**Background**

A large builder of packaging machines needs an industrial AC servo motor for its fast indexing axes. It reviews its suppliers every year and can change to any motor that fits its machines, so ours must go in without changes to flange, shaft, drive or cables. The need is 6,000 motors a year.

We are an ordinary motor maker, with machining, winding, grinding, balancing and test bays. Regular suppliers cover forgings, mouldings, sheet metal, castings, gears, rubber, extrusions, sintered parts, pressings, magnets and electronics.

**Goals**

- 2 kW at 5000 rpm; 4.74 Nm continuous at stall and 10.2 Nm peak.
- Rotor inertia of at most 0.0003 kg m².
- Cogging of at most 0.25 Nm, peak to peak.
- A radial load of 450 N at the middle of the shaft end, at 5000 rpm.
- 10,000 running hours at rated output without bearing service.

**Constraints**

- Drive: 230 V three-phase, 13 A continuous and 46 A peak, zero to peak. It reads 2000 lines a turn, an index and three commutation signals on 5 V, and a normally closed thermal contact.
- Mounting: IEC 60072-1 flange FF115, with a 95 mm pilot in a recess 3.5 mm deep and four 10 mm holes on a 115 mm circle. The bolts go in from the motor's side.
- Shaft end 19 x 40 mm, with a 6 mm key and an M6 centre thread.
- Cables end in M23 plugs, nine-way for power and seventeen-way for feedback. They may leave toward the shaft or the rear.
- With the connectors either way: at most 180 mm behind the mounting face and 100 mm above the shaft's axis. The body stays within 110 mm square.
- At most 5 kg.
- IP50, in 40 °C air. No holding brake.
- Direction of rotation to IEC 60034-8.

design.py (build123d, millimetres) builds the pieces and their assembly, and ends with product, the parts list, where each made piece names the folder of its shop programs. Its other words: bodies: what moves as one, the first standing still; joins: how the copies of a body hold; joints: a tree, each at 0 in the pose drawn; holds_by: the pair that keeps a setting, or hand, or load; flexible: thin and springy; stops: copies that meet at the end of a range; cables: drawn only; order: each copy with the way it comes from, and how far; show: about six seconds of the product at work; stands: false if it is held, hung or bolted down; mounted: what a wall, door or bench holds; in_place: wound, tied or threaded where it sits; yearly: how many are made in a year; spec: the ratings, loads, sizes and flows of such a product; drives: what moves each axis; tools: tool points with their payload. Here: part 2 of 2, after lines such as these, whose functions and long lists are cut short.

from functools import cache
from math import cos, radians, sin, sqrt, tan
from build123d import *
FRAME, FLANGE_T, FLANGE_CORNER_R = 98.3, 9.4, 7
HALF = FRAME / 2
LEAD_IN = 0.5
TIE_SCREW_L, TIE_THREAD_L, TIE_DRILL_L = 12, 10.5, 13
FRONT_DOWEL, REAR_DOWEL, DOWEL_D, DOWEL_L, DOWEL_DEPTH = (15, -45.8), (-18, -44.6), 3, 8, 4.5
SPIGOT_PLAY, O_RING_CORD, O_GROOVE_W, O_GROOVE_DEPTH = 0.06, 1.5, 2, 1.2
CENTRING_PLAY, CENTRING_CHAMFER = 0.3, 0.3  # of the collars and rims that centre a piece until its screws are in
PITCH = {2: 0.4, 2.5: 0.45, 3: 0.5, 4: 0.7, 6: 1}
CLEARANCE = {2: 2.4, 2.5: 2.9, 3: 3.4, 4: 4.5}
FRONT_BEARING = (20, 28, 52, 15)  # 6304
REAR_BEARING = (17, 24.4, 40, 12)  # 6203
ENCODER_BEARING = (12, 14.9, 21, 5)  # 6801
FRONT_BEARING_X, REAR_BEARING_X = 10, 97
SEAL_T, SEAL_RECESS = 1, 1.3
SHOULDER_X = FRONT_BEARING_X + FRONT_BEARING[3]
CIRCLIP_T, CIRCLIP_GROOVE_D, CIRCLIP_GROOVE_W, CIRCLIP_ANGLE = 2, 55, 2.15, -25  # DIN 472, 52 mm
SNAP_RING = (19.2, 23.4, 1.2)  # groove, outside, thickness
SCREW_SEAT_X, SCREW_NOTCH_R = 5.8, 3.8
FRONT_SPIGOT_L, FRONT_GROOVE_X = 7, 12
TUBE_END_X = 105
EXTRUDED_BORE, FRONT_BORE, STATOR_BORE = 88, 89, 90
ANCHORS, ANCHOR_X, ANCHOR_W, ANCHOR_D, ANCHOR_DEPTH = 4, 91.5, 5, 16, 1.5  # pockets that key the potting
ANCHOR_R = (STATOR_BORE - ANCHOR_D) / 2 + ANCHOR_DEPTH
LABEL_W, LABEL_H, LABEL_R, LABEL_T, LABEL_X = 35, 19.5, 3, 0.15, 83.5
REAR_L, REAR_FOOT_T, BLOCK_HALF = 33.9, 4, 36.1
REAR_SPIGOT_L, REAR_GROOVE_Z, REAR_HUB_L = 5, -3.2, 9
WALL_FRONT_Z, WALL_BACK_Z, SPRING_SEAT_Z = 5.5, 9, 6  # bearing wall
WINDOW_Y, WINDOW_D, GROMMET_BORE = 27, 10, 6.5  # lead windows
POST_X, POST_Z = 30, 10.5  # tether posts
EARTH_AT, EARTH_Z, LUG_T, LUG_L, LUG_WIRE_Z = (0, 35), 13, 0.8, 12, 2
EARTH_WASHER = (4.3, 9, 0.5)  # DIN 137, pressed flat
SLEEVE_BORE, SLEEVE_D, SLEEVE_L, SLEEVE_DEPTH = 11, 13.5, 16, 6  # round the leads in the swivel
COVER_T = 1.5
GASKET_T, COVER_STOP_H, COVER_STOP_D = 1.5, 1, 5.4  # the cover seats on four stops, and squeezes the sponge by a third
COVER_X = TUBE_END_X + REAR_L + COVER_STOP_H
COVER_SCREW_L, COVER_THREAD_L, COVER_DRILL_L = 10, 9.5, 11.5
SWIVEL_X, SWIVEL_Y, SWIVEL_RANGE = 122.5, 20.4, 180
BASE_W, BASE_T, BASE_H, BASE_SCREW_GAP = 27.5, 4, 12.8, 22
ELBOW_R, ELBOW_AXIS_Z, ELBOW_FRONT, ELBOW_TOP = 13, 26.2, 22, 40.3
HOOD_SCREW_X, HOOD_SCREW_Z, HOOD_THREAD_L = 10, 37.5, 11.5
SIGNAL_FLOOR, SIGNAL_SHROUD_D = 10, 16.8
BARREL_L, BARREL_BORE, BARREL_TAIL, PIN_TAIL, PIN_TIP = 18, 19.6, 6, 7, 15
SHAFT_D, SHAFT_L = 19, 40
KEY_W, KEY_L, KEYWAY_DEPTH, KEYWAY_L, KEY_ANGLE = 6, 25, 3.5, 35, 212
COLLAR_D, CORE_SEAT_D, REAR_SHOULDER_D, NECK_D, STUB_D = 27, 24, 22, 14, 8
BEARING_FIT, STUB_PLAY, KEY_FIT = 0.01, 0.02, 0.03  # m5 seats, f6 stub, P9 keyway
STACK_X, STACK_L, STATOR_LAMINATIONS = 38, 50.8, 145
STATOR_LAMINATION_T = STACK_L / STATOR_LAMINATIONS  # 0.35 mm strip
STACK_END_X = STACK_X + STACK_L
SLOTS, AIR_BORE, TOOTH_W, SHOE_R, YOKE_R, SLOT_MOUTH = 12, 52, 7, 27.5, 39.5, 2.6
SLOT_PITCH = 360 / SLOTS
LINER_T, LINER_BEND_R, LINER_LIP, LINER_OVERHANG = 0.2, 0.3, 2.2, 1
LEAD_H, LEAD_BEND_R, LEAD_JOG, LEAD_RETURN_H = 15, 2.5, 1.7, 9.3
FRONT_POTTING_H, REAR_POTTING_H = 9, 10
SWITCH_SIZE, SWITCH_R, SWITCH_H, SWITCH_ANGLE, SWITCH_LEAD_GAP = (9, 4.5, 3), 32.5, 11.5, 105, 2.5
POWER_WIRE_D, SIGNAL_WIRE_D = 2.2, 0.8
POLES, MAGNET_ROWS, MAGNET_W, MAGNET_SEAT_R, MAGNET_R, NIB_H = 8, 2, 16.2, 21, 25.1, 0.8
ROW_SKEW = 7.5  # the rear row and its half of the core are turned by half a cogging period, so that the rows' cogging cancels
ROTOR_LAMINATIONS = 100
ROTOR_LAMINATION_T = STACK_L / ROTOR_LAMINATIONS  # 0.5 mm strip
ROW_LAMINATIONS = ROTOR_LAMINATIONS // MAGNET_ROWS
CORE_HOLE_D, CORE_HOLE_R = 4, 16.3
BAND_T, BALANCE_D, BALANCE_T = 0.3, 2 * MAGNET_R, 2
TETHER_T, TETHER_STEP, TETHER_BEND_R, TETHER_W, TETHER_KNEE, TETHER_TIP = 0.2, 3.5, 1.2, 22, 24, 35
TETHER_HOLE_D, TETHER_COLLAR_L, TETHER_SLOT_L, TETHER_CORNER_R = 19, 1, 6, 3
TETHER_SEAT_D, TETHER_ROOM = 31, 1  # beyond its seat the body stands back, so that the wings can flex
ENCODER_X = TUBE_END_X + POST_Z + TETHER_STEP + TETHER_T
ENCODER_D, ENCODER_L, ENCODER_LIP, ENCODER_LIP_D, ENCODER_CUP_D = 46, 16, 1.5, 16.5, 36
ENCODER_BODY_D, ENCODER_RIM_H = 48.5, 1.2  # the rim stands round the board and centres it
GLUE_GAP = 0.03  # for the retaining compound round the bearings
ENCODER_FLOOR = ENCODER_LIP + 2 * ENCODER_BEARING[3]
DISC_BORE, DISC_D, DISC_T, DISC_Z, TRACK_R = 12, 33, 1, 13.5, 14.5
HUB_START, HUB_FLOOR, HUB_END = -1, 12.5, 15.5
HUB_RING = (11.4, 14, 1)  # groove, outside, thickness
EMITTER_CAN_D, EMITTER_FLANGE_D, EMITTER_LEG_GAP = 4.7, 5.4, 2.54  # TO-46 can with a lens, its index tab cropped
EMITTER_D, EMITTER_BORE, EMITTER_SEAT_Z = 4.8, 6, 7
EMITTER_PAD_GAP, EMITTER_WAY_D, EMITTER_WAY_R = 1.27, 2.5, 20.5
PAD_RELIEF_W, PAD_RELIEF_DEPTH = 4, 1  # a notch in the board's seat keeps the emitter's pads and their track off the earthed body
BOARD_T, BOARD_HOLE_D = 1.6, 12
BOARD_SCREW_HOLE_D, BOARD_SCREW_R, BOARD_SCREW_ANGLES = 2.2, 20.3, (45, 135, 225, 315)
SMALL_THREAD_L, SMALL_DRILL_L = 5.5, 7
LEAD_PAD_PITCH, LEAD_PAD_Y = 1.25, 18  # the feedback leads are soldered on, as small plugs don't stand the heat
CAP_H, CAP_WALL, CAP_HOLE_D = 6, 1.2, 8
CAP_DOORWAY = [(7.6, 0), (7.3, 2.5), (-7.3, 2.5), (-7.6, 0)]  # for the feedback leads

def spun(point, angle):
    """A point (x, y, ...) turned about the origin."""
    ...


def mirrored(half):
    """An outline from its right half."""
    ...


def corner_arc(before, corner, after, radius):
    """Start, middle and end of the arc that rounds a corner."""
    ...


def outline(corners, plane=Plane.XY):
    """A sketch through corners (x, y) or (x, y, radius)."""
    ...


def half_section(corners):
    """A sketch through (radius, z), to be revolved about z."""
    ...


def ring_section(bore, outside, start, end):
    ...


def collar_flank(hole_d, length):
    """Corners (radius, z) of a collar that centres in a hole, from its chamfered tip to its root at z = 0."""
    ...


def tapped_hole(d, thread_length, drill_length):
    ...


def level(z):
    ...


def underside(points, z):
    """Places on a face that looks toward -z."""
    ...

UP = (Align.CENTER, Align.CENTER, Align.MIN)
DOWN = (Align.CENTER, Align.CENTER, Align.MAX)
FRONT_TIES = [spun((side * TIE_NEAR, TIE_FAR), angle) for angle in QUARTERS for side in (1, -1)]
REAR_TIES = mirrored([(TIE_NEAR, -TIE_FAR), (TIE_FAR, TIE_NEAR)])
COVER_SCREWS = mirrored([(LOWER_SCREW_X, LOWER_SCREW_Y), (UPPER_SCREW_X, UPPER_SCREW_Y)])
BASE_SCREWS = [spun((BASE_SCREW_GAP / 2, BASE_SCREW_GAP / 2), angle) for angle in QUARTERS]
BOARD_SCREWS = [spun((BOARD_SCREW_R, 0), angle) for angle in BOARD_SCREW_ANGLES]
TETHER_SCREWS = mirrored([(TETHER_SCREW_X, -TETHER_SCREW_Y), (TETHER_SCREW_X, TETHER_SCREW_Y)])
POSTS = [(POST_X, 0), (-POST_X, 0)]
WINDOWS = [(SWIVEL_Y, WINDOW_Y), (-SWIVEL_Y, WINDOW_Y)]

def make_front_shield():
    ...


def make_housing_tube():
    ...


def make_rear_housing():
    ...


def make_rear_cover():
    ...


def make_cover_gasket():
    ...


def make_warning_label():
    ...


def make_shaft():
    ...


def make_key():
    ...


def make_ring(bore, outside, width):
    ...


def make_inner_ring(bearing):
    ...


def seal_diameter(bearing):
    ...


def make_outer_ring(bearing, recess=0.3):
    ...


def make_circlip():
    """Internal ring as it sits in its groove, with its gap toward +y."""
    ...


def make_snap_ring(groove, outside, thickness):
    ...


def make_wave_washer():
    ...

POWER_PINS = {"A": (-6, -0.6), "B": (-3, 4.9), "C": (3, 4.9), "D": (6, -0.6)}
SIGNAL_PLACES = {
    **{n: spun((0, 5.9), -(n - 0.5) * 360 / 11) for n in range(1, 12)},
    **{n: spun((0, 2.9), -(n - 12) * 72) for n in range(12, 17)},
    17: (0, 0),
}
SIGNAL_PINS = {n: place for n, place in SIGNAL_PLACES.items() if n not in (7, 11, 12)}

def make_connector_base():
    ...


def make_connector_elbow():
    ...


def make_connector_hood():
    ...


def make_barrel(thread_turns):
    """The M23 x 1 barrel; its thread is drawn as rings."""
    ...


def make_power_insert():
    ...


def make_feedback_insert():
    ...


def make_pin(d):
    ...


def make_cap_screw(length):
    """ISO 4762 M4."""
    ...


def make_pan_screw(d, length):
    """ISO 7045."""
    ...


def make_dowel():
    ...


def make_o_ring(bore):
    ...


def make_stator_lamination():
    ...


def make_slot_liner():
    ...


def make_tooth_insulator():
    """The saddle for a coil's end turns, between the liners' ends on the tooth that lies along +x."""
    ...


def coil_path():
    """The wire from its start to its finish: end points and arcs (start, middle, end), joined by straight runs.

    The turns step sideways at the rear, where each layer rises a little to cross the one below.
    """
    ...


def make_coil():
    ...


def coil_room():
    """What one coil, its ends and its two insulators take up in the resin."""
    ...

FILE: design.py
def make_potting():
    """Vacuum-poured resin: it insulates the winding, leads its heat into the tube and keys the stack there.

    What soaks between the wires and on to the bore is left out.
    """
    inside, end = SHOE_R + 2.5, STACK_L + REAR_POTTING_H
    with BuildPart() as resin:
        revolve(half_section([
            (inside, -FRONT_POTTING_H), (FRONT_BORE / 2, -FRONT_POTTING_H), (FRONT_BORE / 2, 0),
            (STATOR_BORE / 2, 0), (STATOR_BORE / 2, end), (inside, end),
        ]), Axis.Z)
        with Locations((0, 0, ANCHOR_X - STACK_X)), PolarLocations(ANCHOR_R, ANCHORS):
            Cylinder(ANCHOR_D / 2, ANCHOR_W, align=UP)
        with BuildSketch():
            Circle(HALF)
            RegularPolygon(YOKE_R - LINER_T / 2, SLOTS, major_radius=False, rotation=SLOT_PITCH / 2, mode=Mode.SUBTRACT)
        extrude(amount=STACK_L, mode=Mode.SUBTRACT)
        with Locations((0, 0, -LINER_OVERHANG)), PolarLocations(0, SLOTS, SLOT_PITCH / 2):
            add(make_slot_liner(), mode=Mode.SUBTRACT)
        with PolarLocations(0, SLOTS):
            add(coil_room(), mode=Mode.SUBTRACT)
        with Locations((0, 0, STACK_L + SWITCH_H)), PolarLocations(SWITCH_R, 1, SWITCH_ANGLE):
            Box(*SWITCH_SIZE, align=DOWN, mode=Mode.SUBTRACT)
    return resin.part


def make_thermal_switch():
    with BuildPart() as switch:
        Box(*SWITCH_SIZE, align=DOWN)
        fillet(switch.edges().filter_by(Axis.X), 0.8)
        with GridLocations(SWITCH_LEAD_GAP, 0, 2, 1):
            Cylinder(0.4, 1, align=UP)
    return switch.part


def make_grommet():
    bore, waist, lip, wall = GROMMET_BORE / 2, WINDOW_D / 2, WINDOW_D / 2 + 1.5, WALL_BACK_Z - WALL_FRONT_Z
    with BuildPart() as grommet:
        revolve(half_section([
            (bore, -1.2, 0.8), (lip, -1.2, 0.8), (lip, 0), (waist, 0), (waist, wall), (lip, wall), (lip, wall + 1.2, 0.8), (bore, wall + 1.2, 0.8),
        ]), Axis.Z)
    return grommet.part


def make_earth_lug():
    with BuildPart() as lug:
        with BuildSketch():
            Circle(4)
            Rectangle(LUG_L - 1, 2.8, align=(Align.MIN, Align.CENTER))
            Circle(2.15, mode=Mode.SUBTRACT)
        extrude(amount=LUG_T)
        with BuildSketch(Plane.YZ.offset(LUG_L)), Locations((0, LUG_WIRE_Z)):
            Circle(1.7)
            Circle(1.1, mode=Mode.SUBTRACT)
        extrude(amount=-4.5)
    return lug.part


# ---------------------------------------------------------------- Rotor

def core_outline():
    """Eight flat seats, with a nib between each two that places the magnets."""
    edge = MAGNET_W / 2 + 0.05
    seat = [(MAGNET_SEAT_R + NIB_H, -edge, 0.3), (MAGNET_SEAT_R, -edge, 0.3), (MAGNET_SEAT_R, edge, 0.3), (MAGNET_SEAT_R + NIB_H, edge, 0.3)]
    return [spun(corner, pole * 360 / POLES) for pole in range(POLES) for corner in seat]


def make_rotor_lamination():
    with BuildPart() as lamination:
        extrude(outline(core_outline()), ROTOR_LAMINATION_T)
        Hole(CORE_SEAT_D / 2)
        with PolarLocations(CORE_HOLE_R, POLES):
            Hole(CORE_HOLE_D / 2)
    return lamination.part


def make_magnet():
    with BuildPart() as magnet:
        with BuildSketch() as loaf:
            Circle(MAGNET_R)
            with Locations((MAGNET_SEAT_R, 0)):
                Rectangle(MAGNET_R, MAGNET_W, align=(Align.MIN, Align.CENTER), mode=Mode.INTERSECT)
            chamfer(loaf.vertices().group_by(Axis.X)[0], 0.3)
        extrude(amount=STACK_L / MAGNET_ROWS)
    return magnet.part


def make_balance_ring():
    with BuildPart() as ring:
        Cylinder(BALANCE_D / 2, BALANCE_T, align=UP)
        Hole(CORE_SEAT_D / 2)
    return ring.part


# ---------------------------------------------------------------- Encoder

def encoder_bore():
    """Corners (radius, z) of the body's inside from its rim: the board's recess, the disc's cup, the bearing seat and the lip."""
    recess_r, cup_r, seat_r = (ENCODER_D + CENTRING_PLAY) / 2, ENCODER_CUP_D / 2, (ENCODER_BEARING[2] + GLUE_GAP) / 2
    rim = ENCODER_L + ENCODER_RIM_H
    return [
        (recess_r + CENTRING_CHAMFER, rim), (recess_r, rim - CENTRING_CHAMFER), (recess_r, ENCODER_L),
        (cup_r + 0.3, ENCODER_L), (cup_r, ENCODER_L - 0.3), (cup_r, ENCODER_FLOOR), (seat_r + LEAD_IN, ENCODER_FLOOR),
        (seat_r, ENCODER_FLOOR - LEAD_IN), (seat_r, ENCODER_LIP), (ENCODER_LIP_D / 2, ENCODER_LIP), (ENCODER_LIP_D / 2, -TETHER_COLLAR_L),
    ]


def make_encoder_body():
    """It rides on the shaft by its own two bearings; the tether only keeps it from turning."""
    body_r = ENCODER_BODY_D / 2
    front = [*collar_flank(TETHER_HOLE_D, TETHER_COLLAR_L), (TETHER_SEAT_D / 2, 0), (TETHER_SEAT_D / 2 + TETHER_ROOM, TETHER_ROOM), (body_r, TETHER_ROOM)]
    with BuildPart() as body:
        revolve(half_section([*encoder_bore(), *front, (body_r, ENCODER_L + ENCODER_RIM_H)]), Axis.Z)
        with Locations(*underside(TETHER_SCREWS, 0), *[Pos(x, y, ENCODER_L) for x, y in BOARD_SCREWS]):
            add(tapped_hole(2, SMALL_THREAD_L, SMALL_DRILL_L), mode=Mode.SUBTRACT)
        with Locations((0, -TRACK_R)):
            Hole(EMITTER_D / 2)
            Cylinder(EMITTER_BORE / 2, EMITTER_SEAT_Z, align=UP, mode=Mode.SUBTRACT)
        with Locations((0, -EMITTER_WAY_R)):
            Hole(EMITTER_WAY_D / 2)
        with BuildSketch(level(ENCODER_L)):
            SlotCenterPoint((0, -ENCODER_CUP_D / 2), (0, -EMITTER_WAY_R), PAD_RELIEF_W)
        extrude(amount=-PAD_RELIEF_DEPTH, mode=Mode.SUBTRACT)
    return body.part


def hub_profile():
    """Corners (radius, z) of the hub's outside: the bearing seat, the disc's flange and its pilot."""
    seat_r, pilot_r, shoulder_r, flange_r = (ENCODER_BEARING[0] + BEARING_FIT) / 2, DISC_BORE / 2 - 0.05, 7.2, 9.5
    return [
        (seat_r - 0.3, HUB_START), (seat_r, HUB_START + 0.3), (seat_r, ENCODER_FLOOR), (shoulder_r, ENCODER_FLOOR),
        (shoulder_r, ENCODER_FLOOR + 0.6), (flange_r, ENCODER_FLOOR + 0.6), (flange_r, DISC_Z), (pilot_r, DISC_Z),
        (pilot_r, HUB_END - 0.3), (pilot_r - 0.3, HUB_END),
    ]


def hub_bore():
    """Corners (radius, z) of the hub's inside, from the shaft's side."""
    return [
        (STUB_D / 2 + 0.3, HUB_START), (STUB_D / 2, HUB_START + 0.3), (STUB_D / 2, HUB_FLOOR),
        (CLEARANCE[4] / 2, HUB_FLOOR), (CLEARANCE[4] / 2, HUB_END),
    ]


def make_encoder_hub():
    groove_d, ring_d, ring_t = HUB_RING
    with BuildPart() as hub:
        revolve(half_section(hub_profile() + hub_bore()[::-1]), Axis.Z)
        revolve(ring_section(groove_d, ring_d, ENCODER_LIP - ring_t - 0.1, ENCODER_LIP), Axis.Z, mode=Mode.SUBTRACT)
    return hub.part


def make_tether():
    """Stiff against turning and soft along the shaft; z = 0 is the underside of its wings."""
    inside, outside, top = TETHER_BEND_R, TETHER_BEND_R + TETHER_T, TETHER_STEP + TETHER_T
    lower = [(TETHER_KNEE, TETHER_STEP, inside), (TETHER_KNEE, 0, outside), (TETHER_TIP, 0)]
    upper = [(TETHER_TIP, TETHER_T), (TETHER_KNEE + TETHER_T, TETHER_T, inside), (TETHER_KNEE + TETHER_T, top, outside)]
    with BuildPart() as tether:
        extrude(outline(mirrored(lower + upper), Plane.XZ), TETHER_W / 2, both=True)
        tips = tether.edges().filter_by(Axis.Z).group_by(Axis.X)
        fillet(tips[0] + tips[-1], TETHER_CORNER_R)
        with BuildSketch():
            Circle(TETHER_HOLE_D / 2)
            with Locations(*TETHER_SCREWS):
                Circle(CLEARANCE[2] / 2)
            with Locations(*POSTS):
                SlotCenterToCenter(TETHER_SLOT_L, CLEARANCE[3], rotation=90)
        extrude(amount=top, mode=Mode.SUBTRACT)
    return tether.part


def make_encoder_board():
    with BuildPart() as board:
        Cylinder(ENCODER_D / 2, BOARD_T, align=UP)
        Hole(BOARD_HOLE_D / 2)
        with Locations(*BOARD_SCREWS):
            Hole(BOARD_SCREW_HOLE_D / 2)
    return board.part


def make_encoder_cap():
    rim_r, lean = ENCODER_D / 2, 0.15
    with BuildPart() as cap:
        revolve(half_section([
            (rim_r - CAP_WALL, 0), (rim_r, 0), (rim_r - lean, CAP_H, 0.5), (0, CAP_H),
            (0, CAP_H - CAP_WALL), (rim_r - CAP_WALL - lean, CAP_H - CAP_WALL, 0.4),
        ]), Axis.Z)
        with Locations(*BOARD_SCREWS):
            Cone(2.1, 2.25, CAP_H - CAP_WALL / 2, align=UP)
            Cone(CLEARANCE[2] / 2 + 0.05, CLEARANCE[2] / 2 - 0.05, CAP_H, align=UP, mode=Mode.SUBTRACT)
        extrude(outline(CAP_DOORWAY, Plane.XZ), -ENCODER_D, mode=Mode.SUBTRACT)
        # The hub's screw passes here, so that the encoder comes off whole
        Hole(CAP_HOLE_D / 2)
    return cap.part


def make_emitter():
    with BuildPart() as emitter:
        lens_r, flange_r, base, tip = EMITTER_CAN_D / 2, EMITTER_FLANGE_D / 2, EMITTER_SEAT_Z - 1, EMITTER_SEAT_Z + 4.2
        revolve(half_section([
            (0, base), (flange_r, base), (flange_r, EMITTER_SEAT_Z), (lens_r, EMITTER_SEAT_Z), (lens_r, tip, 1.3), (0, tip),
        ]), Axis.Z)
        with GridLocations(EMITTER_LEG_GAP, 0, 2, 1):
            Box(0.45, 0.45, base, align=UP)
    return emitter.part


# ---------------------------------------------------------------- Places

def station(x, angle=0):
    """On the shaft's axis at x, with the piece's z toward the rear and its y up, then turned by angle."""
    return Location(Plane((x, 0, HALF), x_dir=(0, 1, 0), z_dir=(1, 0, 0))) * Rot(0, 0, angle)


FLIP = Rot(180, 0, 0)
TEETH = [k * SLOT_PITCH for k in range(SLOTS)]
ROW_ANGLES = [KEY_ANGLE + row * ROW_SKEW for row in range(MAGNET_ROWS)]
MAGNET_PLACES = [(STACK_X + row * STACK_L / MAGNET_ROWS, a + k * 360 / POLES) for row, a in enumerate(ROW_ANGLES) for k in range(POLES)]
STATOR_LAYERS = [STACK_X + k * STATOR_LAMINATION_T for k in range(STATOR_LAMINATIONS)]
ROTOR_LAYERS = [(STACK_X + k * ROTOR_LAMINATION_T, ROW_ANGLES[k // ROW_LAMINATIONS]) for k in range(ROTOR_LAMINATIONS)]
REAR, ENCODER = station(TUBE_END_X), station(ENCODER_X)
POWER_SEAT, FEEDBACK_SEAT = SEATS = [Pos(SWIVEL_X, side * SWIVEL_Y, FRAME) for side in (1, -1)]
POWER_MOUTH, FEEDBACK_MOUTH = [seat * Location(Plane((-ELBOW_FRONT, 0, ELBOW_AXIS_Z), x_dir=(0, -1, 0), z_dir=(-1, 0, 0))) for seat in SEATS]
SWITCH = station(STACK_END_X + SWITCH_H, SWITCH_ANGLE) * Pos(SWITCH_R, 0, 0)
LUG = REAR * Pos(*EARTH_AT, EARTH_Z)
LEAD_PADS = ENCODER * Pos(0, LEAD_PAD_Y, ENCODER_L + BOARD_T)

if __name__ == "__main__":
    stator_lamination, rotor_lamination = make_stator_lamination(), make_rotor_lamination()
    liner, insulator, coil = make_slot_liner(), make_tooth_insulator(), make_coil()
    magnet, balance_ring, grommet, dowel = make_magnet(), make_balance_ring(), make_grommet(), make_dowel()
    bearing_seal = make_ring(FRONT_BEARING[1] + 0.2, seal_diameter(FRONT_BEARING), SEAL_T)
    small_inner, small_outer = make_inner_ring(ENCODER_BEARING), make_outer_ring(ENCODER_BEARING)
    base, elbow, hood = make_connector_base(), make_connector_elbow(), make_connector_hood()
    sleeve = make_ring(SLEEVE_BORE, SLEEVE_D, SLEEVE_L)
    base_seal, power_pin, signal_pin = make_o_ring(16), make_pin(2), make_pin(1)
    tie_screw, cover_screw, post_screw = make_cap_screw(TIE_SCREW_L), make_pan_screw(3, COVER_SCREW_L), make_pan_screw(3, 6)
    base_screw, hood_screw = make_pan_screw(2.5, 8), make_pan_screw(2.5, 10)
    tether_screw, board_screw = make_pan_screw(2, 4), make_pan_screw(2, 12)

    assembly = Compound(children=[
        station(0) * make_front_shield(),  # Front shield-1
        station(FLANGE_T) * make_housing_tube(),  # Housing tube-1
        REAR * make_rear_housing(),  # Rear housing-1
        station(COVER_X - GASKET_T) * make_cover_gasket(),  # Cover gasket-1
        station(COVER_X) * make_rear_cover(),  # Rear cover-1
        Pos(LABEL_X, -HALF, HALF) * Rot(90, 0, 0) * make_warning_label(),  # Warning label-1
        *[station(0) * place * tie_screw for place in underside(FRONT_TIES, SCREW_SEAT_X)],  # Front screw
        *[REAR * Pos(x, y, REAR_FOOT_T) * tie_screw for x, y in REAR_TIES],  # Rear screw
        *[station(COVER_X) * Pos(x, y, COVER_T) * cover_screw for x, y in COVER_SCREWS],  # Cover screw
        *[station(x) * Pos(*spot, -DOWEL_L / 2) * dowel for x, spot in ((FLANGE_T, FRONT_DOWEL), (TUBE_END_X, REAR_DOWEL))],  # Dowel
        station(FRONT_GROOVE_X + O_GROOVE_W / 2) * make_o_ring(86),  # Front O-ring-1
        station(TUBE_END_X + REAR_GROOVE_Z + O_GROOVE_W / 2) * make_o_ring(87),  # Rear O-ring-1
        *[station(x) * stator_lamination for x in STATOR_LAYERS],  # Stator lamination
        *[station(STACK_X - LINER_OVERHANG, a + SLOT_PITCH / 2) * liner for a in TEETH],  # Slot liner
        *[station(STACK_X, a) * FLIP * insulator for a in TEETH],  # Tooth insulator
        *[station(STACK_END_X, a) * insulator for a in TEETH],  # Tooth insulator
        *[station(STACK_X, a) * coil for a in TEETH],  # Stator coil
        station(STACK_X) * make_potting(),  # Stator potting-1
        SWITCH * make_thermal_switch(),  # Thermal switch-1
        *[REAR * Pos(x, y, WALL_FRONT_Z) * grommet for x, y in WINDOWS],  # Grommet
        LUG * make_earth_lug(),  # Earth lug-1
        LUG * Pos(0, 0, LUG_T) * make_ring(*EARTH_WASHER),  # Earth washer-1
        LUG * Pos(0, 0, LUG_T + EARTH_WASHER[2]) * make_pan_screw(4, 8),  # Earth screw-1
        station(0, KEY_ANGLE) * make_shaft(),  # Shaft-1
        station(-SHAFT_L, KEY_ANGLE) * Pos(SHAFT_D / 2 - KEYWAY_DEPTH + KEY_W / 2, 0, 0) * make_key(),  # Key-1
        *[station(x, a) * rotor_lamination for x, a in ROTOR_LAYERS],  # Rotor lamination
        *[station(x) * balance_ring for x in (STACK_X - BALANCE_T, STACK_END_X)],  # Balance ring
        *[station(x, a) * magnet for x, a in MAGNET_PLACES],  # Rotor magnet
        station(STACK_X - BALANCE_T) * make_ring(BALANCE_D, BALANCE_D + 2 * BAND_T, STACK_L + 2 * BALANCE_T),  # Rotor band-1
        station(FRONT_BEARING_X) * make_inner_ring(FRONT_BEARING),  # Front bearing inner-1
        station(FRONT_BEARING_X) * make_outer_ring(FRONT_BEARING, SEAL_RECESS),  # Front bearing outer-1
        *[station(x) * bearing_seal for x in (FRONT_BEARING_X + SEAL_RECESS - SEAL_T, SHOULDER_X - SEAL_RECESS)],  # Front bearing seal
        station(FRONT_BEARING_X - CIRCLIP_T, CIRCLIP_ANGLE) * make_circlip(),  # Circlip-1
        station(FRONT_BEARING_X - SNAP_RING[2], KEY_ANGLE) * make_snap_ring(*SNAP_RING),  # Shaft snap ring-1
        station(REAR_BEARING_X) * make_inner_ring(REAR_BEARING),  # Rear bearing inner-1
        station(REAR_BEARING_X) * make_outer_ring(REAR_BEARING),  # Rear bearing outer-1
        station((REAR_BEARING_X + REAR_BEARING[3] + TUBE_END_X + SPRING_SEAT_Z) / 2) * make_wave_washer(),  # Wave washer-1
        REAR * Pos(0, 0, POST_Z) * make_tether(),  # Encoder tether-1
        *[REAR * Pos(x, y, POST_Z + TETHER_T) * post_screw for x, y in POSTS],  # Post screw
        *[ENCODER * place * tether_screw for place in underside(TETHER_SCREWS, -TETHER_T)],  # Tether screw
        ENCODER * make_encoder_body(),  # Encoder body-1
        ENCODER * make_encoder_hub(),  # Encoder hub-1
        *[ENCODER * Pos(0, 0, ENCODER_LIP + k * ENCODER_BEARING[3]) * small_inner for k in range(2)],  # Encoder bearing inner
        *[ENCODER * Pos(0, 0, ENCODER_LIP + k * ENCODER_BEARING[3]) * small_outer for k in range(2)],  # Encoder bearing outer
        ENCODER * Pos(0, 0, ENCODER_LIP - HUB_RING[2]) * make_snap_ring(*HUB_RING),  # Hub snap ring-1
        ENCODER * Pos(0, 0, DISC_Z) * make_ring(DISC_BORE, DISC_D, DISC_T),  # Encoder disc-1
        ENCODER * Pos(0, 0, HUB_END) * make_cap_screw(10),  # Hub screw-1
        ENCODER * Pos(0, -TRACK_R, 0) * make_emitter(),  # Encoder emitter-1
        ENCODER * Pos(0, 0, ENCODER_L) * make_encoder_board(),  # Encoder board-1
        ENCODER * Pos(0, 0, ENCODER_L + BOARD_T) * make_encoder_cap(),  # Encoder cap-1
        *[ENCODER * Pos(x, y, ENCODER_L + BOARD_T + CAP_H) * board_screw for x, y in BOARD_SCREWS],  # Board screw
        POWER_SEAT * base,  # Connector base-1
        FEEDBACK_SEAT * Rot(0, 0, 180) * base,  # Connector base-2
        *[seat * Pos(0, 0, O_GROOVE_DEPTH / 2) * base_seal for seat in SEATS],  # Base O-ring
        *[seat * Pos(0, 0, -SLEEVE_DEPTH) * sleeve for seat in SEATS],  # Lead sleeve
        *[seat * Pos(x, y, BASE_T) * base_screw for seat in SEATS for x, y in BASE_SCREWS],  # Base screw
        *[seat * elbow for seat in SEATS],  # Connector elbow
        *[seat * hood for seat in SEATS],  # Connector hood
        *[seat * Pos(HOOD_SCREW_X, 0, HOOD_SCREW_Z) * hood_screw for seat in SEATS],  # Hood screw
        POWER_MOUTH * make_barrel(7),  # Power barrel-1
        POWER_MOUTH * make_power_insert(),  # Power insert-1
        *[POWER_MOUTH * Pos(*place) * power_pin for place in POWER_PINS.values()],  # Power pin
        FEEDBACK_MOUTH * make_barrel(11),  # Feedback barrel-1
        FEEDBACK_MOUTH * make_feedback_insert(),  # Feedback insert-1
        FEEDBACK_MOUTH * Pos(0, 0, SIGNAL_FLOOR) * make_ring(SIGNAL_SHROUD_D, BARREL_BORE, 3),  # Feedback seal-1
        *[FEEDBACK_MOUTH * Pos(*place) * signal_pin for place in SIGNAL_PINS.values()],  # Signal pin
    ])


# ---------------------------------------------------------------- Wiring

def at(place, x=0, y=0, z=0):
    return (place * Pos(x, y, z)).position


def lead(d, colour, corners, elbow=None):
    """A wire through corners, each rounded to 3.4 diameters; past the last corner it may ride in a connector's elbow."""
    points = [(corners[0], corners[1] - corners[0])]
    for before, corner, after in zip(corners, corners[1:], corners[2:]):
        start, _, end = corner_arc(before, corner, after, 3.4 * d)
        points += [(start, corner - before), (end, after - corner)]
    points.append((corners[-1], corners[-1] - corners[-2]))
    bodies = ["frame"] * (len(points) - 3) + [elbow or "frame"] * 3
    return {"d": d, "finish": f"{colour} plastic", "through": [[body, list(p), list(way.normalized())] for body, (p, way) in zip(bodies, points)]}


def rise_to_pin(foot, mouth, place):
    """Corners from under a connector up into its elbow, and on to a contact's tail."""
    tail = at(mouth, *place, -PIN_TAIL)
    return [foot, Vector(foot.X, foot.Y, tail.Z), tail]


def coil_end(tooth, end, height):
    """A point on the start (0) or the finish (-1) of a tooth's coil."""
    tip = coil_path()[end][0]
    return at(station(STACK_END_X, tooth * SLOT_PITCH), tip.X, tip.Y, height)


def jumper(first, second):
    """A sleeved link that curves round the shaft between two coil ends."""
    centre = Vector(first.X, 0, HALF)
    a, b = first - centre, second - centre
    sweep_angle = a.get_signed_angle(b, Vector(1, 0, 0))
    points = [centre + a.normalized().rotate(Axis.X, sweep_angle * k / 4) * (a.length + (b.length - a.length) * k / 4) for k in range(5)]
    return {"d": 1.5, "finish": "orange plastic", "through": [["frame", list(p)] for p in points]}


def winding_links():
    """Every third coil in series, and the star point behind the last three."""
    height = LEAD_H - 1
    series = [(tooth - 3 * k, tooth - 3 * k - 3) for tooth in (1, 2, 3) for k in range(3)]
    return [
        *[jumper(coil_end(a, -1, height), coil_end(b, 0, height)) for a, b in series],
        *[jumper(coil_end(a, -1, height), coil_end(a + 1, -1, height)) for a in (4, 5)],
    ]


def power_leads():
    """U, V and W follow each other as the shaft turns clockwise, seen from its end (IEC 60034-8)."""
    wires = []
    # Tooth, contact, colour, place in the grommet, and how far behind the swivel's axis it rises
    for tooth, pin, colour, (dy, dz), dx in (
        (1, "A", "brown", (1.7, -0.6), 2.4), (2, "B", "black", (-0.2, 1.5), 0), (3, "C", "blue", (-1.3, -0.8), 2.4),
    ):
        start, y, z = coil_end(tooth, 0, LEAD_H), SWIVEL_Y + dy, HALF + WINDOW_Y + dz
        corners = [start, Vector(start.X, y, z), *rise_to_pin(Vector(SWIVEL_X + dx, y, z), POWER_MOUTH, POWER_PINS[pin])]
        wires.append(lead(POWER_WIRE_D, colour, corners, "power elbow"))
    crimp = at(LUG, LUG_L, 0, LUG_WIRE_Z)
    corners = [crimp, *rise_to_pin(Vector(crimp.X, SWIVEL_Y - 0.6, crimp.Z), POWER_MOUTH, POWER_PINS["D"])]
    return [*wires, lead(POWER_WIRE_D, "green", corners, "power elbow")]


def feedback_leads():
    def foot(pin, height):
        across, up = SIGNAL_PLACES[pin]
        return Vector(SWIVEL_X + 0.8 * up, -SWIVEL_Y - 0.8 * across, HALF + height)

    wires = []
    colours = {1: "black", 2: "white", 3: "red", 4: "white", 5: "green", 6: "white", 9: "red", 10: "black", 15: "blue", 16: "yellow", 17: "grey"}
    for way, (pin, colour) in enumerate(colours.items()):
        pad = at(LEAD_PADS, (len(colours) // 2 - way) * LEAD_PAD_PITCH, 0, SIGNAL_WIRE_D / 2)
        # The far wires turn later, and so lie over the near ones
        turn_over, turn_up = pad + Vector(1.7, 0, 11.8 - 0.4 * way), foot(pin, 40 + 0.4 * SIGNAL_PLACES[pin][1])
        corners = [pad, turn_over, *rise_to_pin(turn_up, FEEDBACK_MOUTH, SIGNAL_PLACES[pin])]
        wires.append(lead(SIGNAL_WIRE_D, colour, corners, "feedback elbow"))
    for side, pin in ((1, 13), (-1, 14)):
        tag, turn_up = at(SWITCH, side * SWITCH_LEAD_GAP / 2, 0, 1), foot(pin, WINDOW_Y - 0.8 * side)
        corners = [tag, tag + Vector(3 - 0.5 * side, 0, 0), Vector(tag.X + 7, turn_up.Y, turn_up.Z), *rise_to_pin(turn_up, FEEDBACK_MOUTH, SIGNAL_PLACES[pin])]
        wires.append(lead(SIGNAL_WIRE_D, "white", corners, "feedback elbow"))
    return wires


def emitter_leads():
    leg, pad = EMITTER_LEG_GAP / 2, EMITTER_PAD_GAP / 2
    way = [(leg, -TRACK_R, 0), (leg, -TRACK_R, -2.5), (pad, -EMITTER_WAY_R, -2.5), (pad, -EMITTER_WAY_R, ENCODER_L)]
    return [lead(0.5, colour, [at(ENCODER, side * x, y, z) for x, y, z in way]) for side, colour in ((1, "red"), (-1, "black"))]


# ---------------------------------------------------------------- Product

def copies(name, last, first=1):
    return [f"{name}-{k}" for k in range(first, last + 1)]


def put(names, way, travel):
    return {"put": [names] if isinstance(names, str) else names, "from": way, "travel": travel}


FRONT, BACK, ABOVE = [-1, 0, 0], [1, 0, 0], [0, 0, 1]

STATOR_STACK, ROTOR_STACK = copies("Stator lamination", STATOR_LAMINATIONS), copies("Rotor lamination", ROTOR_LAMINATIONS)
MAGNETS, COILS = copies("Rotor magnet", POLES * MAGNET_ROWS), copies("Stator coil", SLOTS)
POWER_HEAD = ["Connector hood-1", "Power barrel-1", "Power insert-1", *copies("Power pin", len(POWER_PINS))]
FEEDBACK_HEAD = ["Connector hood-2", "Feedback barrel-1", "Feedback insert-1", "Feedback seal-1", *copies("Signal pin", len(SIGNAL_PINS))]
BEARING_6304 = "ball bearing 6304-2RS 20 x 52 x 15"
SWIVEL = "M23 connector swivel flange with friction brake and end stops"
POWER_SOCKET = "M23 power connector, 9 positions, 30 A 630 V"
FEEDBACK_SOCKET = "M23 signal connector, 17 positions, 3 A 60 V"
BLACK = "#0c0d12 paint"

product = {
    "name": "AC servo motor, 115 mm frame, 2 kW, 5000 rpm",
    "yearly": 6000,
    "pieces": {
        # Only the shield's rim is painted; its mounting face, pilot and pockets stay bare
        "Front shield": {"folder": "front_shield", "material": "aluminium A380", "finish": BLACK, "inside": "aluminium"},
        "Housing tube": {"folder": "housing_tube", "material": "aluminium 6063-T6", "finish": BLACK},
        "Rear housing": {"folder": "rear_housing", "material": "aluminium A380", "finish": BLACK},
        "Rear cover": {"folder": "rear_cover", "material": "steel DC01", "finish": BLACK},
        "Cover gasket": {"folder": "cover_gasket", "material": "foam", "finish": "black rubber"},  # closed-cell silicone sponge
        "Warning label": {"folder": "warning_label", "material": "PET", "finish": "white plastic"},
        "Shaft": {"folder": "shaft", "material": "alloy steel 42CrMo4", "finish": "steel"},
        # Both strips are bought with C-5 insulation on both faces; the stator's is the thinner, as its flux alternates
        "Stator lamination": {"folder": "stator_lamination", "material": "electrical steel M270-35A", "finish": "steel"},
        "Rotor lamination": {"folder": "rotor_lamination", "material": "electrical steel M400-50A", "finish": "steel"},
        # The liner is a class F laminate of aramid paper and PET
        "Slot liner": {"folder": "slot_liner", "material": "PET", "finish": "white plastic"},
        "Tooth insulator": {"folder": "tooth_insulator", "material": "PPS-GF40", "finish": "#e6dfc8 plastic"},
        # The wire is enamelled, and a needle winder lays it on the tooth
        "Stator coil": {"folder": "stator_coil", "material": "copper", "finish": "copper", "flexible": True},
        "Balance ring": {"folder": "balance_ring", "material": "brass C260", "finish": "brass"},
        "Encoder body": {"folder": "encoder_body", "material": "aluminium 6061-T6", "finish": "aluminium"},
        "Encoder hub": {"folder": "encoder_hub", "material": "stainless steel 303", "finish": "stainless steel"},
        "Encoder tether": {"folder": "encoder_tether", "material": "stainless spring steel 301", "finish": "stainless steel"},
        "Encoder board": {"folder": "encoder_board", "material": "FR4", "finish": "green plastic"},
        "Encoder cap": {"folder": "encoder_cap", "material": "PPS-GF40", "finish": "black plastic"},
        "Encoder disc": {"bought": "glass code disc, 2000 lines, index and three commutation tracks", "material": "glass", "finish": "clear", "grams": 2},
        "Encoder emitter": {
            "bought": "infrared LED in an isolated TO-46 can with a glass lens, 850 nm, 1.5 V 20 mA, rated to 125 C",
            "material": "steel", "finish": "nickel", "grams": 0.3,
        },
        "Rotor magnet": {"bought": "NdFeB loaf magnet N42UH 16.2 x 4.1 x 25.4", "material": "NdFeB", "finish": "nickel", "grams": 11.3},
        "Rotor band": {"bought": "aramid tape in epoxy, 0.3 mm", "material": "aramid", "finish": "#c9a227 plastic", "grams": 3.5},
        "Stator potting": {"bought": "heat-conducting epoxy potting resin, class H", "material": "resin", "finish": "clear", "grams": 80},
        "Thermal switch": {"bought": "bimetal thermal switch, normally closed, 150 C, 250 V 2.5 A", "material": "PPS-GF40", "finish": "white plastic", "grams": 1},
        # All four bearings are ordered with high-temperature polyurea grease; the 6203 and the 6801s have steel shields
        "Front bearing inner": {"bought": BEARING_6304, "material": "bearing steel 100Cr6", "finish": "steel", "grams": 36},
        "Front bearing outer": {"bought": BEARING_6304, "material": "bearing steel 100Cr6", "finish": "steel", "grams": 105},
        "Front bearing seal": {"bought": BEARING_6304, "material": "rubber NBR", "finish": "black rubber", "grams": 2},
        "Rear bearing inner": {"bought": "BEARING 6203", "grams": 20},
        "Rear bearing outer": {"bought": "BEARING 6203", "grams": 45},
        "Encoder bearing inner": {"bought": "BEARING 6801", "grams": 2},
        "Encoder bearing outer": {"bought": "BEARING 6801", "grams": 4},
        "Circlip": {"bought": "internal circlip DIN 472 52 x 2", "material": "spring steel", "finish": "blackened steel", "grams": 9, "flexible": True},
        "Shaft snap ring": {"bought": "shaft circlip SW 20", "material": "spring steel", "finish": "blackened steel", "grams": 1.2, "flexible": True},
        "Hub snap ring": {"bought": "shaft circlip SW 12", "material": "spring steel", "finish": "blackened steel", "grams": 0.4, "flexible": True},
        "Wave washer": {"bought": "bearing preload wave washer 33 x 39.6 x 0.45, free height 5, 105 N at 2 mm", "material": "spring steel", "finish": "blackened steel", "grams": 1, "flexible": True},
        "Key": {"bought": "parallel key DIN 6885 B 6 x 6 x 25", "material": "steel C45", "finish": "steel", "grams": 7},
        # Base, elbow, hood, barrel, insert and pins are sold together as one swivel receptacle, which is opened to be wired
        "Connector base": {"bought": SWIVEL, "material": "zinc", "finish": BLACK, "grams": 27},
        "Connector elbow": {
            "bought": SWIVEL, "material": "zinc", "finish": BLACK, "grams": 30,
            "threads": [{"male": False, "d": 2.5, "pitch": PITCH[2.5], "from": [HOOD_SCREW_X, 0, HOOD_SCREW_Z - 3.5], "to": [HOOD_SCREW_X, 0, HOOD_SCREW_Z - HOOD_THREAD_L]}],
        },
        "Connector hood": {"bought": "M23 connector angled hood", "material": "zinc", "finish": BLACK, "grams": 32},
        "Power barrel": {"bought": POWER_SOCKET, "material": "zinc", "finish": "nickel", "grams": 14},
        "Power insert": {"bought": POWER_SOCKET, "material": "PBT-GF30 V0", "finish": "#6b2226 plastic", "grams": 6},
        "Power pin": {"bought": POWER_SOCKET, "material": "brass C360", "finish": "gold", "grams": 0.6},
        "Feedback barrel": {"bought": FEEDBACK_SOCKET, "material": "zinc", "finish": "nickel", "grams": 14},
        "Feedback insert": {"bought": FEEDBACK_SOCKET, "material": "PBT-GF30 V0", "finish": "white plastic", "grams": 6},
        "Feedback seal": {"bought": FEEDBACK_SOCKET, "material": "rubber FKM", "finish": "#6f9a5e plastic", "grams": 0.4},
        "Signal pin": {"bought": FEEDBACK_SOCKET, "material": "brass C360", "finish": "gold", "grams": 0.15},
        "Grommet": {"bought": "rubber grommet for a 10 mm hole", "material": "silicone", "finish": "black rubber", "grams": 0.5},
        "Lead sleeve": {"bought": "silicone cable sleeve, 11 mm bore", "material": "silicone", "finish": "black rubber", "grams": 0.7},
        "Earth lug": {"bought": "earth ring terminal M4, 1.5 mm2", "material": "copper", "finish": "tin", "grams": 0.5},
        "Front O-ring": {"bought": "ORING 86x1.5"},
        "Rear O-ring": {"bought": "ORING 87x1.5"},
        "Base O-ring": {"bought": "ORING 16x1.5"},
        "Dowel": {"bought": "ISO2338 3x8"},
        # Every screw has a patch of thread locker, but for the earth screw, which has its spring washer
        "Front screw": {"bought": "ISO4762 M4x12", "finish": "blackened steel"},
        "Rear screw": {"bought": "ISO4762 M4x12", "finish": "blackened steel"},
        "Hub screw": {"bought": "ISO4762 M4x10"},
        "Earth washer": {"bought": "DIN137 M4"},
        "Earth screw": {"bought": "ISO7045 M4x8"},
        "Cover screw": {"bought": "ISO7045 M3x10", "finish": "blackened steel"},
        "Post screw": {"bought": "ISO7045 M3x6"},
        "Base screw": {"bought": "ISO7045 M2.5x8", "finish": "blackened steel"},
        "Hood screw": {"bought": "ISO7045 M2.5x10", "finish": "blackened steel"},
        "Tether screw": {"bought": "ISO7045 M2x4"},
        "Board screw": {"bought": "ISO7045 M2x12"},
    },
    "bodies": {
        "frame": ["Housing tube-1"],
        "rotor": [
            "Shaft-1", "Key-1", *ROTOR_STACK, *MAGNETS, *copies("Balance ring", 2), "Rotor band-1", "Front bearing inner-1",
            "Shaft snap ring-1", "Rear bearing inner-1", "Encoder hub-1", *copies("Encoder bearing inner", 2), "Hub snap ring-1",
            "Encoder disc-1", "Hub screw-1",
        ],
        "power elbow": ["Connector elbow-1", "Hood screw-1", *POWER_HEAD],
        "feedback elbow": ["Connector elbow-2", "Hood screw-2", *FEEDBACK_HEAD],
    },
    "joins": [
        *[[a, b, "weld"] for a, b in zip(STATOR_STACK, STATOR_STACK[1:])],
        *[[lamination, "Housing tube-1", "press"] for lamination in STATOR_STACK],  # the tube is shrunk on from 130 C
        # The tube outgrows its shrink fit at about 110 C; from there the potting's four keys carry the torque, 8 MPa at the peak
        *[[name, "Stator potting-1", "glue"] for name in (*COILS, STATOR_STACK[0], STATOR_STACK[-1], "Housing tube-1", "Thermal switch-1")],
        *[[name, "Shaft-1", "press"] for name in (*ROTOR_STACK, *copies("Balance ring", 2), "Front bearing inner-1", "Rear bearing inner-1", "Key-1")],
        *[[name, ROTOR_STACK[ROW_LAMINATIONS // 2 + k // POLES * ROW_LAMINATIONS], "glue"] for k, name in enumerate(MAGNETS)],
        *[["Rotor band-1", name, "glue"] for name in (*MAGNETS, *copies("Balance ring", 2))],
        *[[name, "Housing tube-1", "press"] for name in copies("Dowel", 2)],  # m6 in H7, shut in between two blind holes
        *[[name, "Encoder hub-1", "press"] for name in copies("Encoder bearing inner", 2)],
        *[[name, "Encoder body-1", "glue"] for name in copies("Encoder bearing outer", 2)],
        ["Circlip-1", "Front shield-1", "snap"],  # squeezed with pliers, it springs into its groove
        ["Encoder disc-1", "Encoder hub-1", "glue"],
        ["Encoder emitter-1", "Encoder body-1", "glue"],
        *[[name, "Rear housing-1", "press"] for name in copies("Lead sleeve", 2)],
        # The barrels are keyed and locked in their hoods as sold
        ["Power barrel-1", "Connector hood-1", "press"],
        ["Feedback barrel-1", "Connector hood-2", "press"],
        ["Warning label-1", "Housing tube-1", "glue"],
    ],
    "joints": [
        {"name": "shaft", "type": "hinge", "on": "frame", "moves": "rotor", "at": [0, 0, HALF], "axis": [1, 0, 0]},
        {
            "name": "power swivel", "type": "hinge", "on": "frame", "moves": "power elbow", "at": [SWIVEL_X, SWIVEL_Y, FRAME],
            "axis": [0, 0, -1], "range": [0, SWIVEL_RANGE], "holds_by": ["Connector base-1", "Connector elbow-1"],
        },
        {
            "name": "feedback swivel", "type": "hinge", "on": "frame", "moves": "feedback elbow", "at": [SWIVEL_X, -SWIVEL_Y, FRAME],
            "axis": [0, 0, 1], "range": [0, SWIVEL_RANGE], "holds_by": ["Connector base-2", "Connector elbow-2"],
        },
    ],
    "stops": [
        {"joint": joint, "at": end, "between": [f"Connector elbow-{k}", f"Connector base-{k}"]}
        for k, joint in ((1, "power swivel"), (2, "feedback swivel")) for end in (0, SWIVEL_RANGE)
    ],
    # Direct drive: 108 turns a phase give 0.365 N m an ampere when hot, so 4.74 N m at 13 A; the peak is rated at 46 A, with the iron saturated
    "drives": [{"joint": "shaft", "by": [STATOR_STACK[STATOR_LAMINATIONS // 4], MAGNETS[0]], "rated": 4.74, "peak": 10.2, "speed": 30000, "brake": False}],
    "tools": [{"on": "Shaft-1", "at": [-SHAFT_L / 2, 0, HALF], "payload_kg": 45}],
    # Supply rails, all from the servo drive in its cabinet, which holds the fuses and whose stop circuit cuts the motor rail:
    #   230 V three-phase, 13 A continuous and 46 A peak: power contacts A, B, C, 1.5 mm2 leads to the starts of phases U, V, W
    #   Earth: power contact D, 1.5 mm2 lead to the ring lug on the rear housing
    #     Bare joint faces carry it on to the tube, the shield and the cover
    #   5 V, 0.2 A: feedback contacts 9 and 10, to the encoder board, which feeds the emitter through 220 ohms
    #     All eleven leads to the board have FEP insulation, and are soldered on and held by a bead of epoxy
    # Signals, all to the drive's feedback input:
    #   A, B and index pairs from the board's line driver: contacts 1 to 6
    #   Commutation tracks: contacts 15 to 17
    #   Thermal switch: contacts 13 and 14
    "cables": [*power_leads(), *winding_links(), *feedback_leads(), *emitter_leads()],
    "order": [
        {"put": ["Housing tube-1"]},
        {"group": "stator", "steps": [
            {"put": STATOR_STACK[:1]},
            *[put(name, BACK, 5) for name in STATOR_STACK[1:]],
            put(copies("Slot liner", SLOTS), BACK, 60),
            put(copies("Tooth insulator", SLOTS), FRONT, 15),
            put(copies("Tooth insulator", 2 * SLOTS, SLOTS + 1), BACK, 15),
            *[{"put": [name], "in_place": "wound"} for name in COILS],
        ]},
        put("@stator", BACK, 85),
        {"put": ["Stator potting-1"], "in_place": "poured"},
        put("Thermal switch-1", BACK, 15),
        put("Dowel-1", FRONT, 10),
        put("Dowel-2", BACK, 10),
        {"group": "shield", "steps": [
            {"put": ["Front shield-1"]},
            put(["Front bearing outer-1", "Front bearing inner-1", *copies("Front bearing seal", 2)], FRONT, 35),
            put("Circlip-1", FRONT, 20),
            put("Front O-ring-1", BACK, 20),
        ]},
        {"group": "rotor", "steps": [
            {"put": ["Shaft-1"]},
            *[put(name, BACK, 100) for name in ("Balance ring-1", *ROTOR_STACK, "Balance ring-2")],
            *[put(name, [0, *spun((1, 0), a)], 10) for name, (_, a) in zip(MAGNETS, MAGNET_PLACES)],
            {"put": ["Rotor band-1"], "in_place": "wound"},
            put(["Rear bearing inner-1", "Rear bearing outer-1"], BACK, 40),
            put("@shield", FRONT, 75),
            put("Shaft snap ring-1", FRONT, 55),
        ]},
        put("@rotor", FRONT, 135),
        put(copies("Front screw", len(FRONT_TIES)), FRONT, 25),
        {"group": "rear", "steps": [
            {"put": ["Rear housing-1"]},
            put(copies("Grommet", 2), BACK, 35),
            put("Rear O-ring-1", FRONT, 15),
            put("Wave washer-1", FRONT, 20),
        ]},
        put("@rear", BACK, 45),
        put(copies("Rear screw", len(REAR_TIES)), BACK, 45),
        put("Earth lug-1", BACK, 30),
        put("Earth washer-1", BACK, 30),
        put("Earth screw-1", BACK, 35),
        {"group": "spindle", "steps": [
            {"put": ["Encoder hub-1"]},
            *[put([f"Encoder bearing outer-{k}", f"Encoder bearing inner-{k}"], FRONT, 20) for k in (2, 1)],
            put("Hub snap ring-1", FRONT, 10),
        ]},
        {"group": "encoder", "steps": [
            {"put": ["Encoder body-1"]},
            put("Encoder emitter-1", FRONT, 15),
            put("@spindle", BACK, 20),
            put("Encoder disc-1", BACK, 10),
            put("Encoder board-1", BACK, 10),
            put("Encoder cap-1", BACK, 10),
            put(copies("Board screw", len(BOARD_SCREWS)), BACK, 20),
            put("Encoder tether-1", FRONT, 10),
            put(copies("Tether screw", len(TETHER_SCREWS)), FRONT, 12),
        ]},
        put("@encoder", BACK, 30),
        put("Hub screw-1", BACK, 25),
        put(copies("Post screw", 2), BACK, 35),
        put(copies("Lead sleeve", 2), ABOVE, 10),
        put(copies("Base O-ring", 2), ABOVE, 15),
        *[put([f"Connector base-{k}", f"Connector elbow-{k}"], ABOVE, 15) for k in (1, 2)],
        put(copies("Base screw", 2 * len(BASE_SCREWS)), ABOVE, 45),
        put(copies("Connector hood", 2), ABOVE, 30),
        put(copies("Hood screw", 2), ABOVE, 20),
        put(POWER_HEAD[1:], FRONT, 15),
        put(FEEDBACK_HEAD[1:], FRONT, 15),
        put("Cover gasket-1", BACK, 15),
        put("Rear cover-1", BACK, 15),
        put(copies("Cover screw", len(COVER_SCREWS)), BACK, 20),
        put("Warning label-1", [0, -1, 0], 10),
        put("Key-1", [0, *spun((1, 0), KEY_ANGLE)], 10),
    ],
    "show": [
        {"move": {"power swivel": 180, "feedback swivel": 180}, "seconds": 1.2},
        {"move": {"power swivel": 0, "feedback swivel": 0}, "seconds": 1},
        {"move": {"shaft": 180}, "seconds": 0.7},
        {"move": {"shaft": -90}, "seconds": 0.7},
        {"move": {"shaft": 1080}, "seconds": 2.4, "steady": True},
    ],
    "stands": False,
    "mounted": ["Front shield-1"],
    "spec": {
        "grams": 4300,
        "size": [188, 98.3, 139],
        "volts": 230,
        "watts": 2000,
        "ip": 50,
        "mates": [["Front shield-1", "PCD 115"], ["Shaft-1", "M6"]],
        "loads": [{"on": "Shaft-1", "newtons": 450, "way": [0, 0, -1], "at": [-SHAFT_L / 2, 0, HALF]}, {"joint": "shaft", "newton_metres": 10.2}],
    },
}
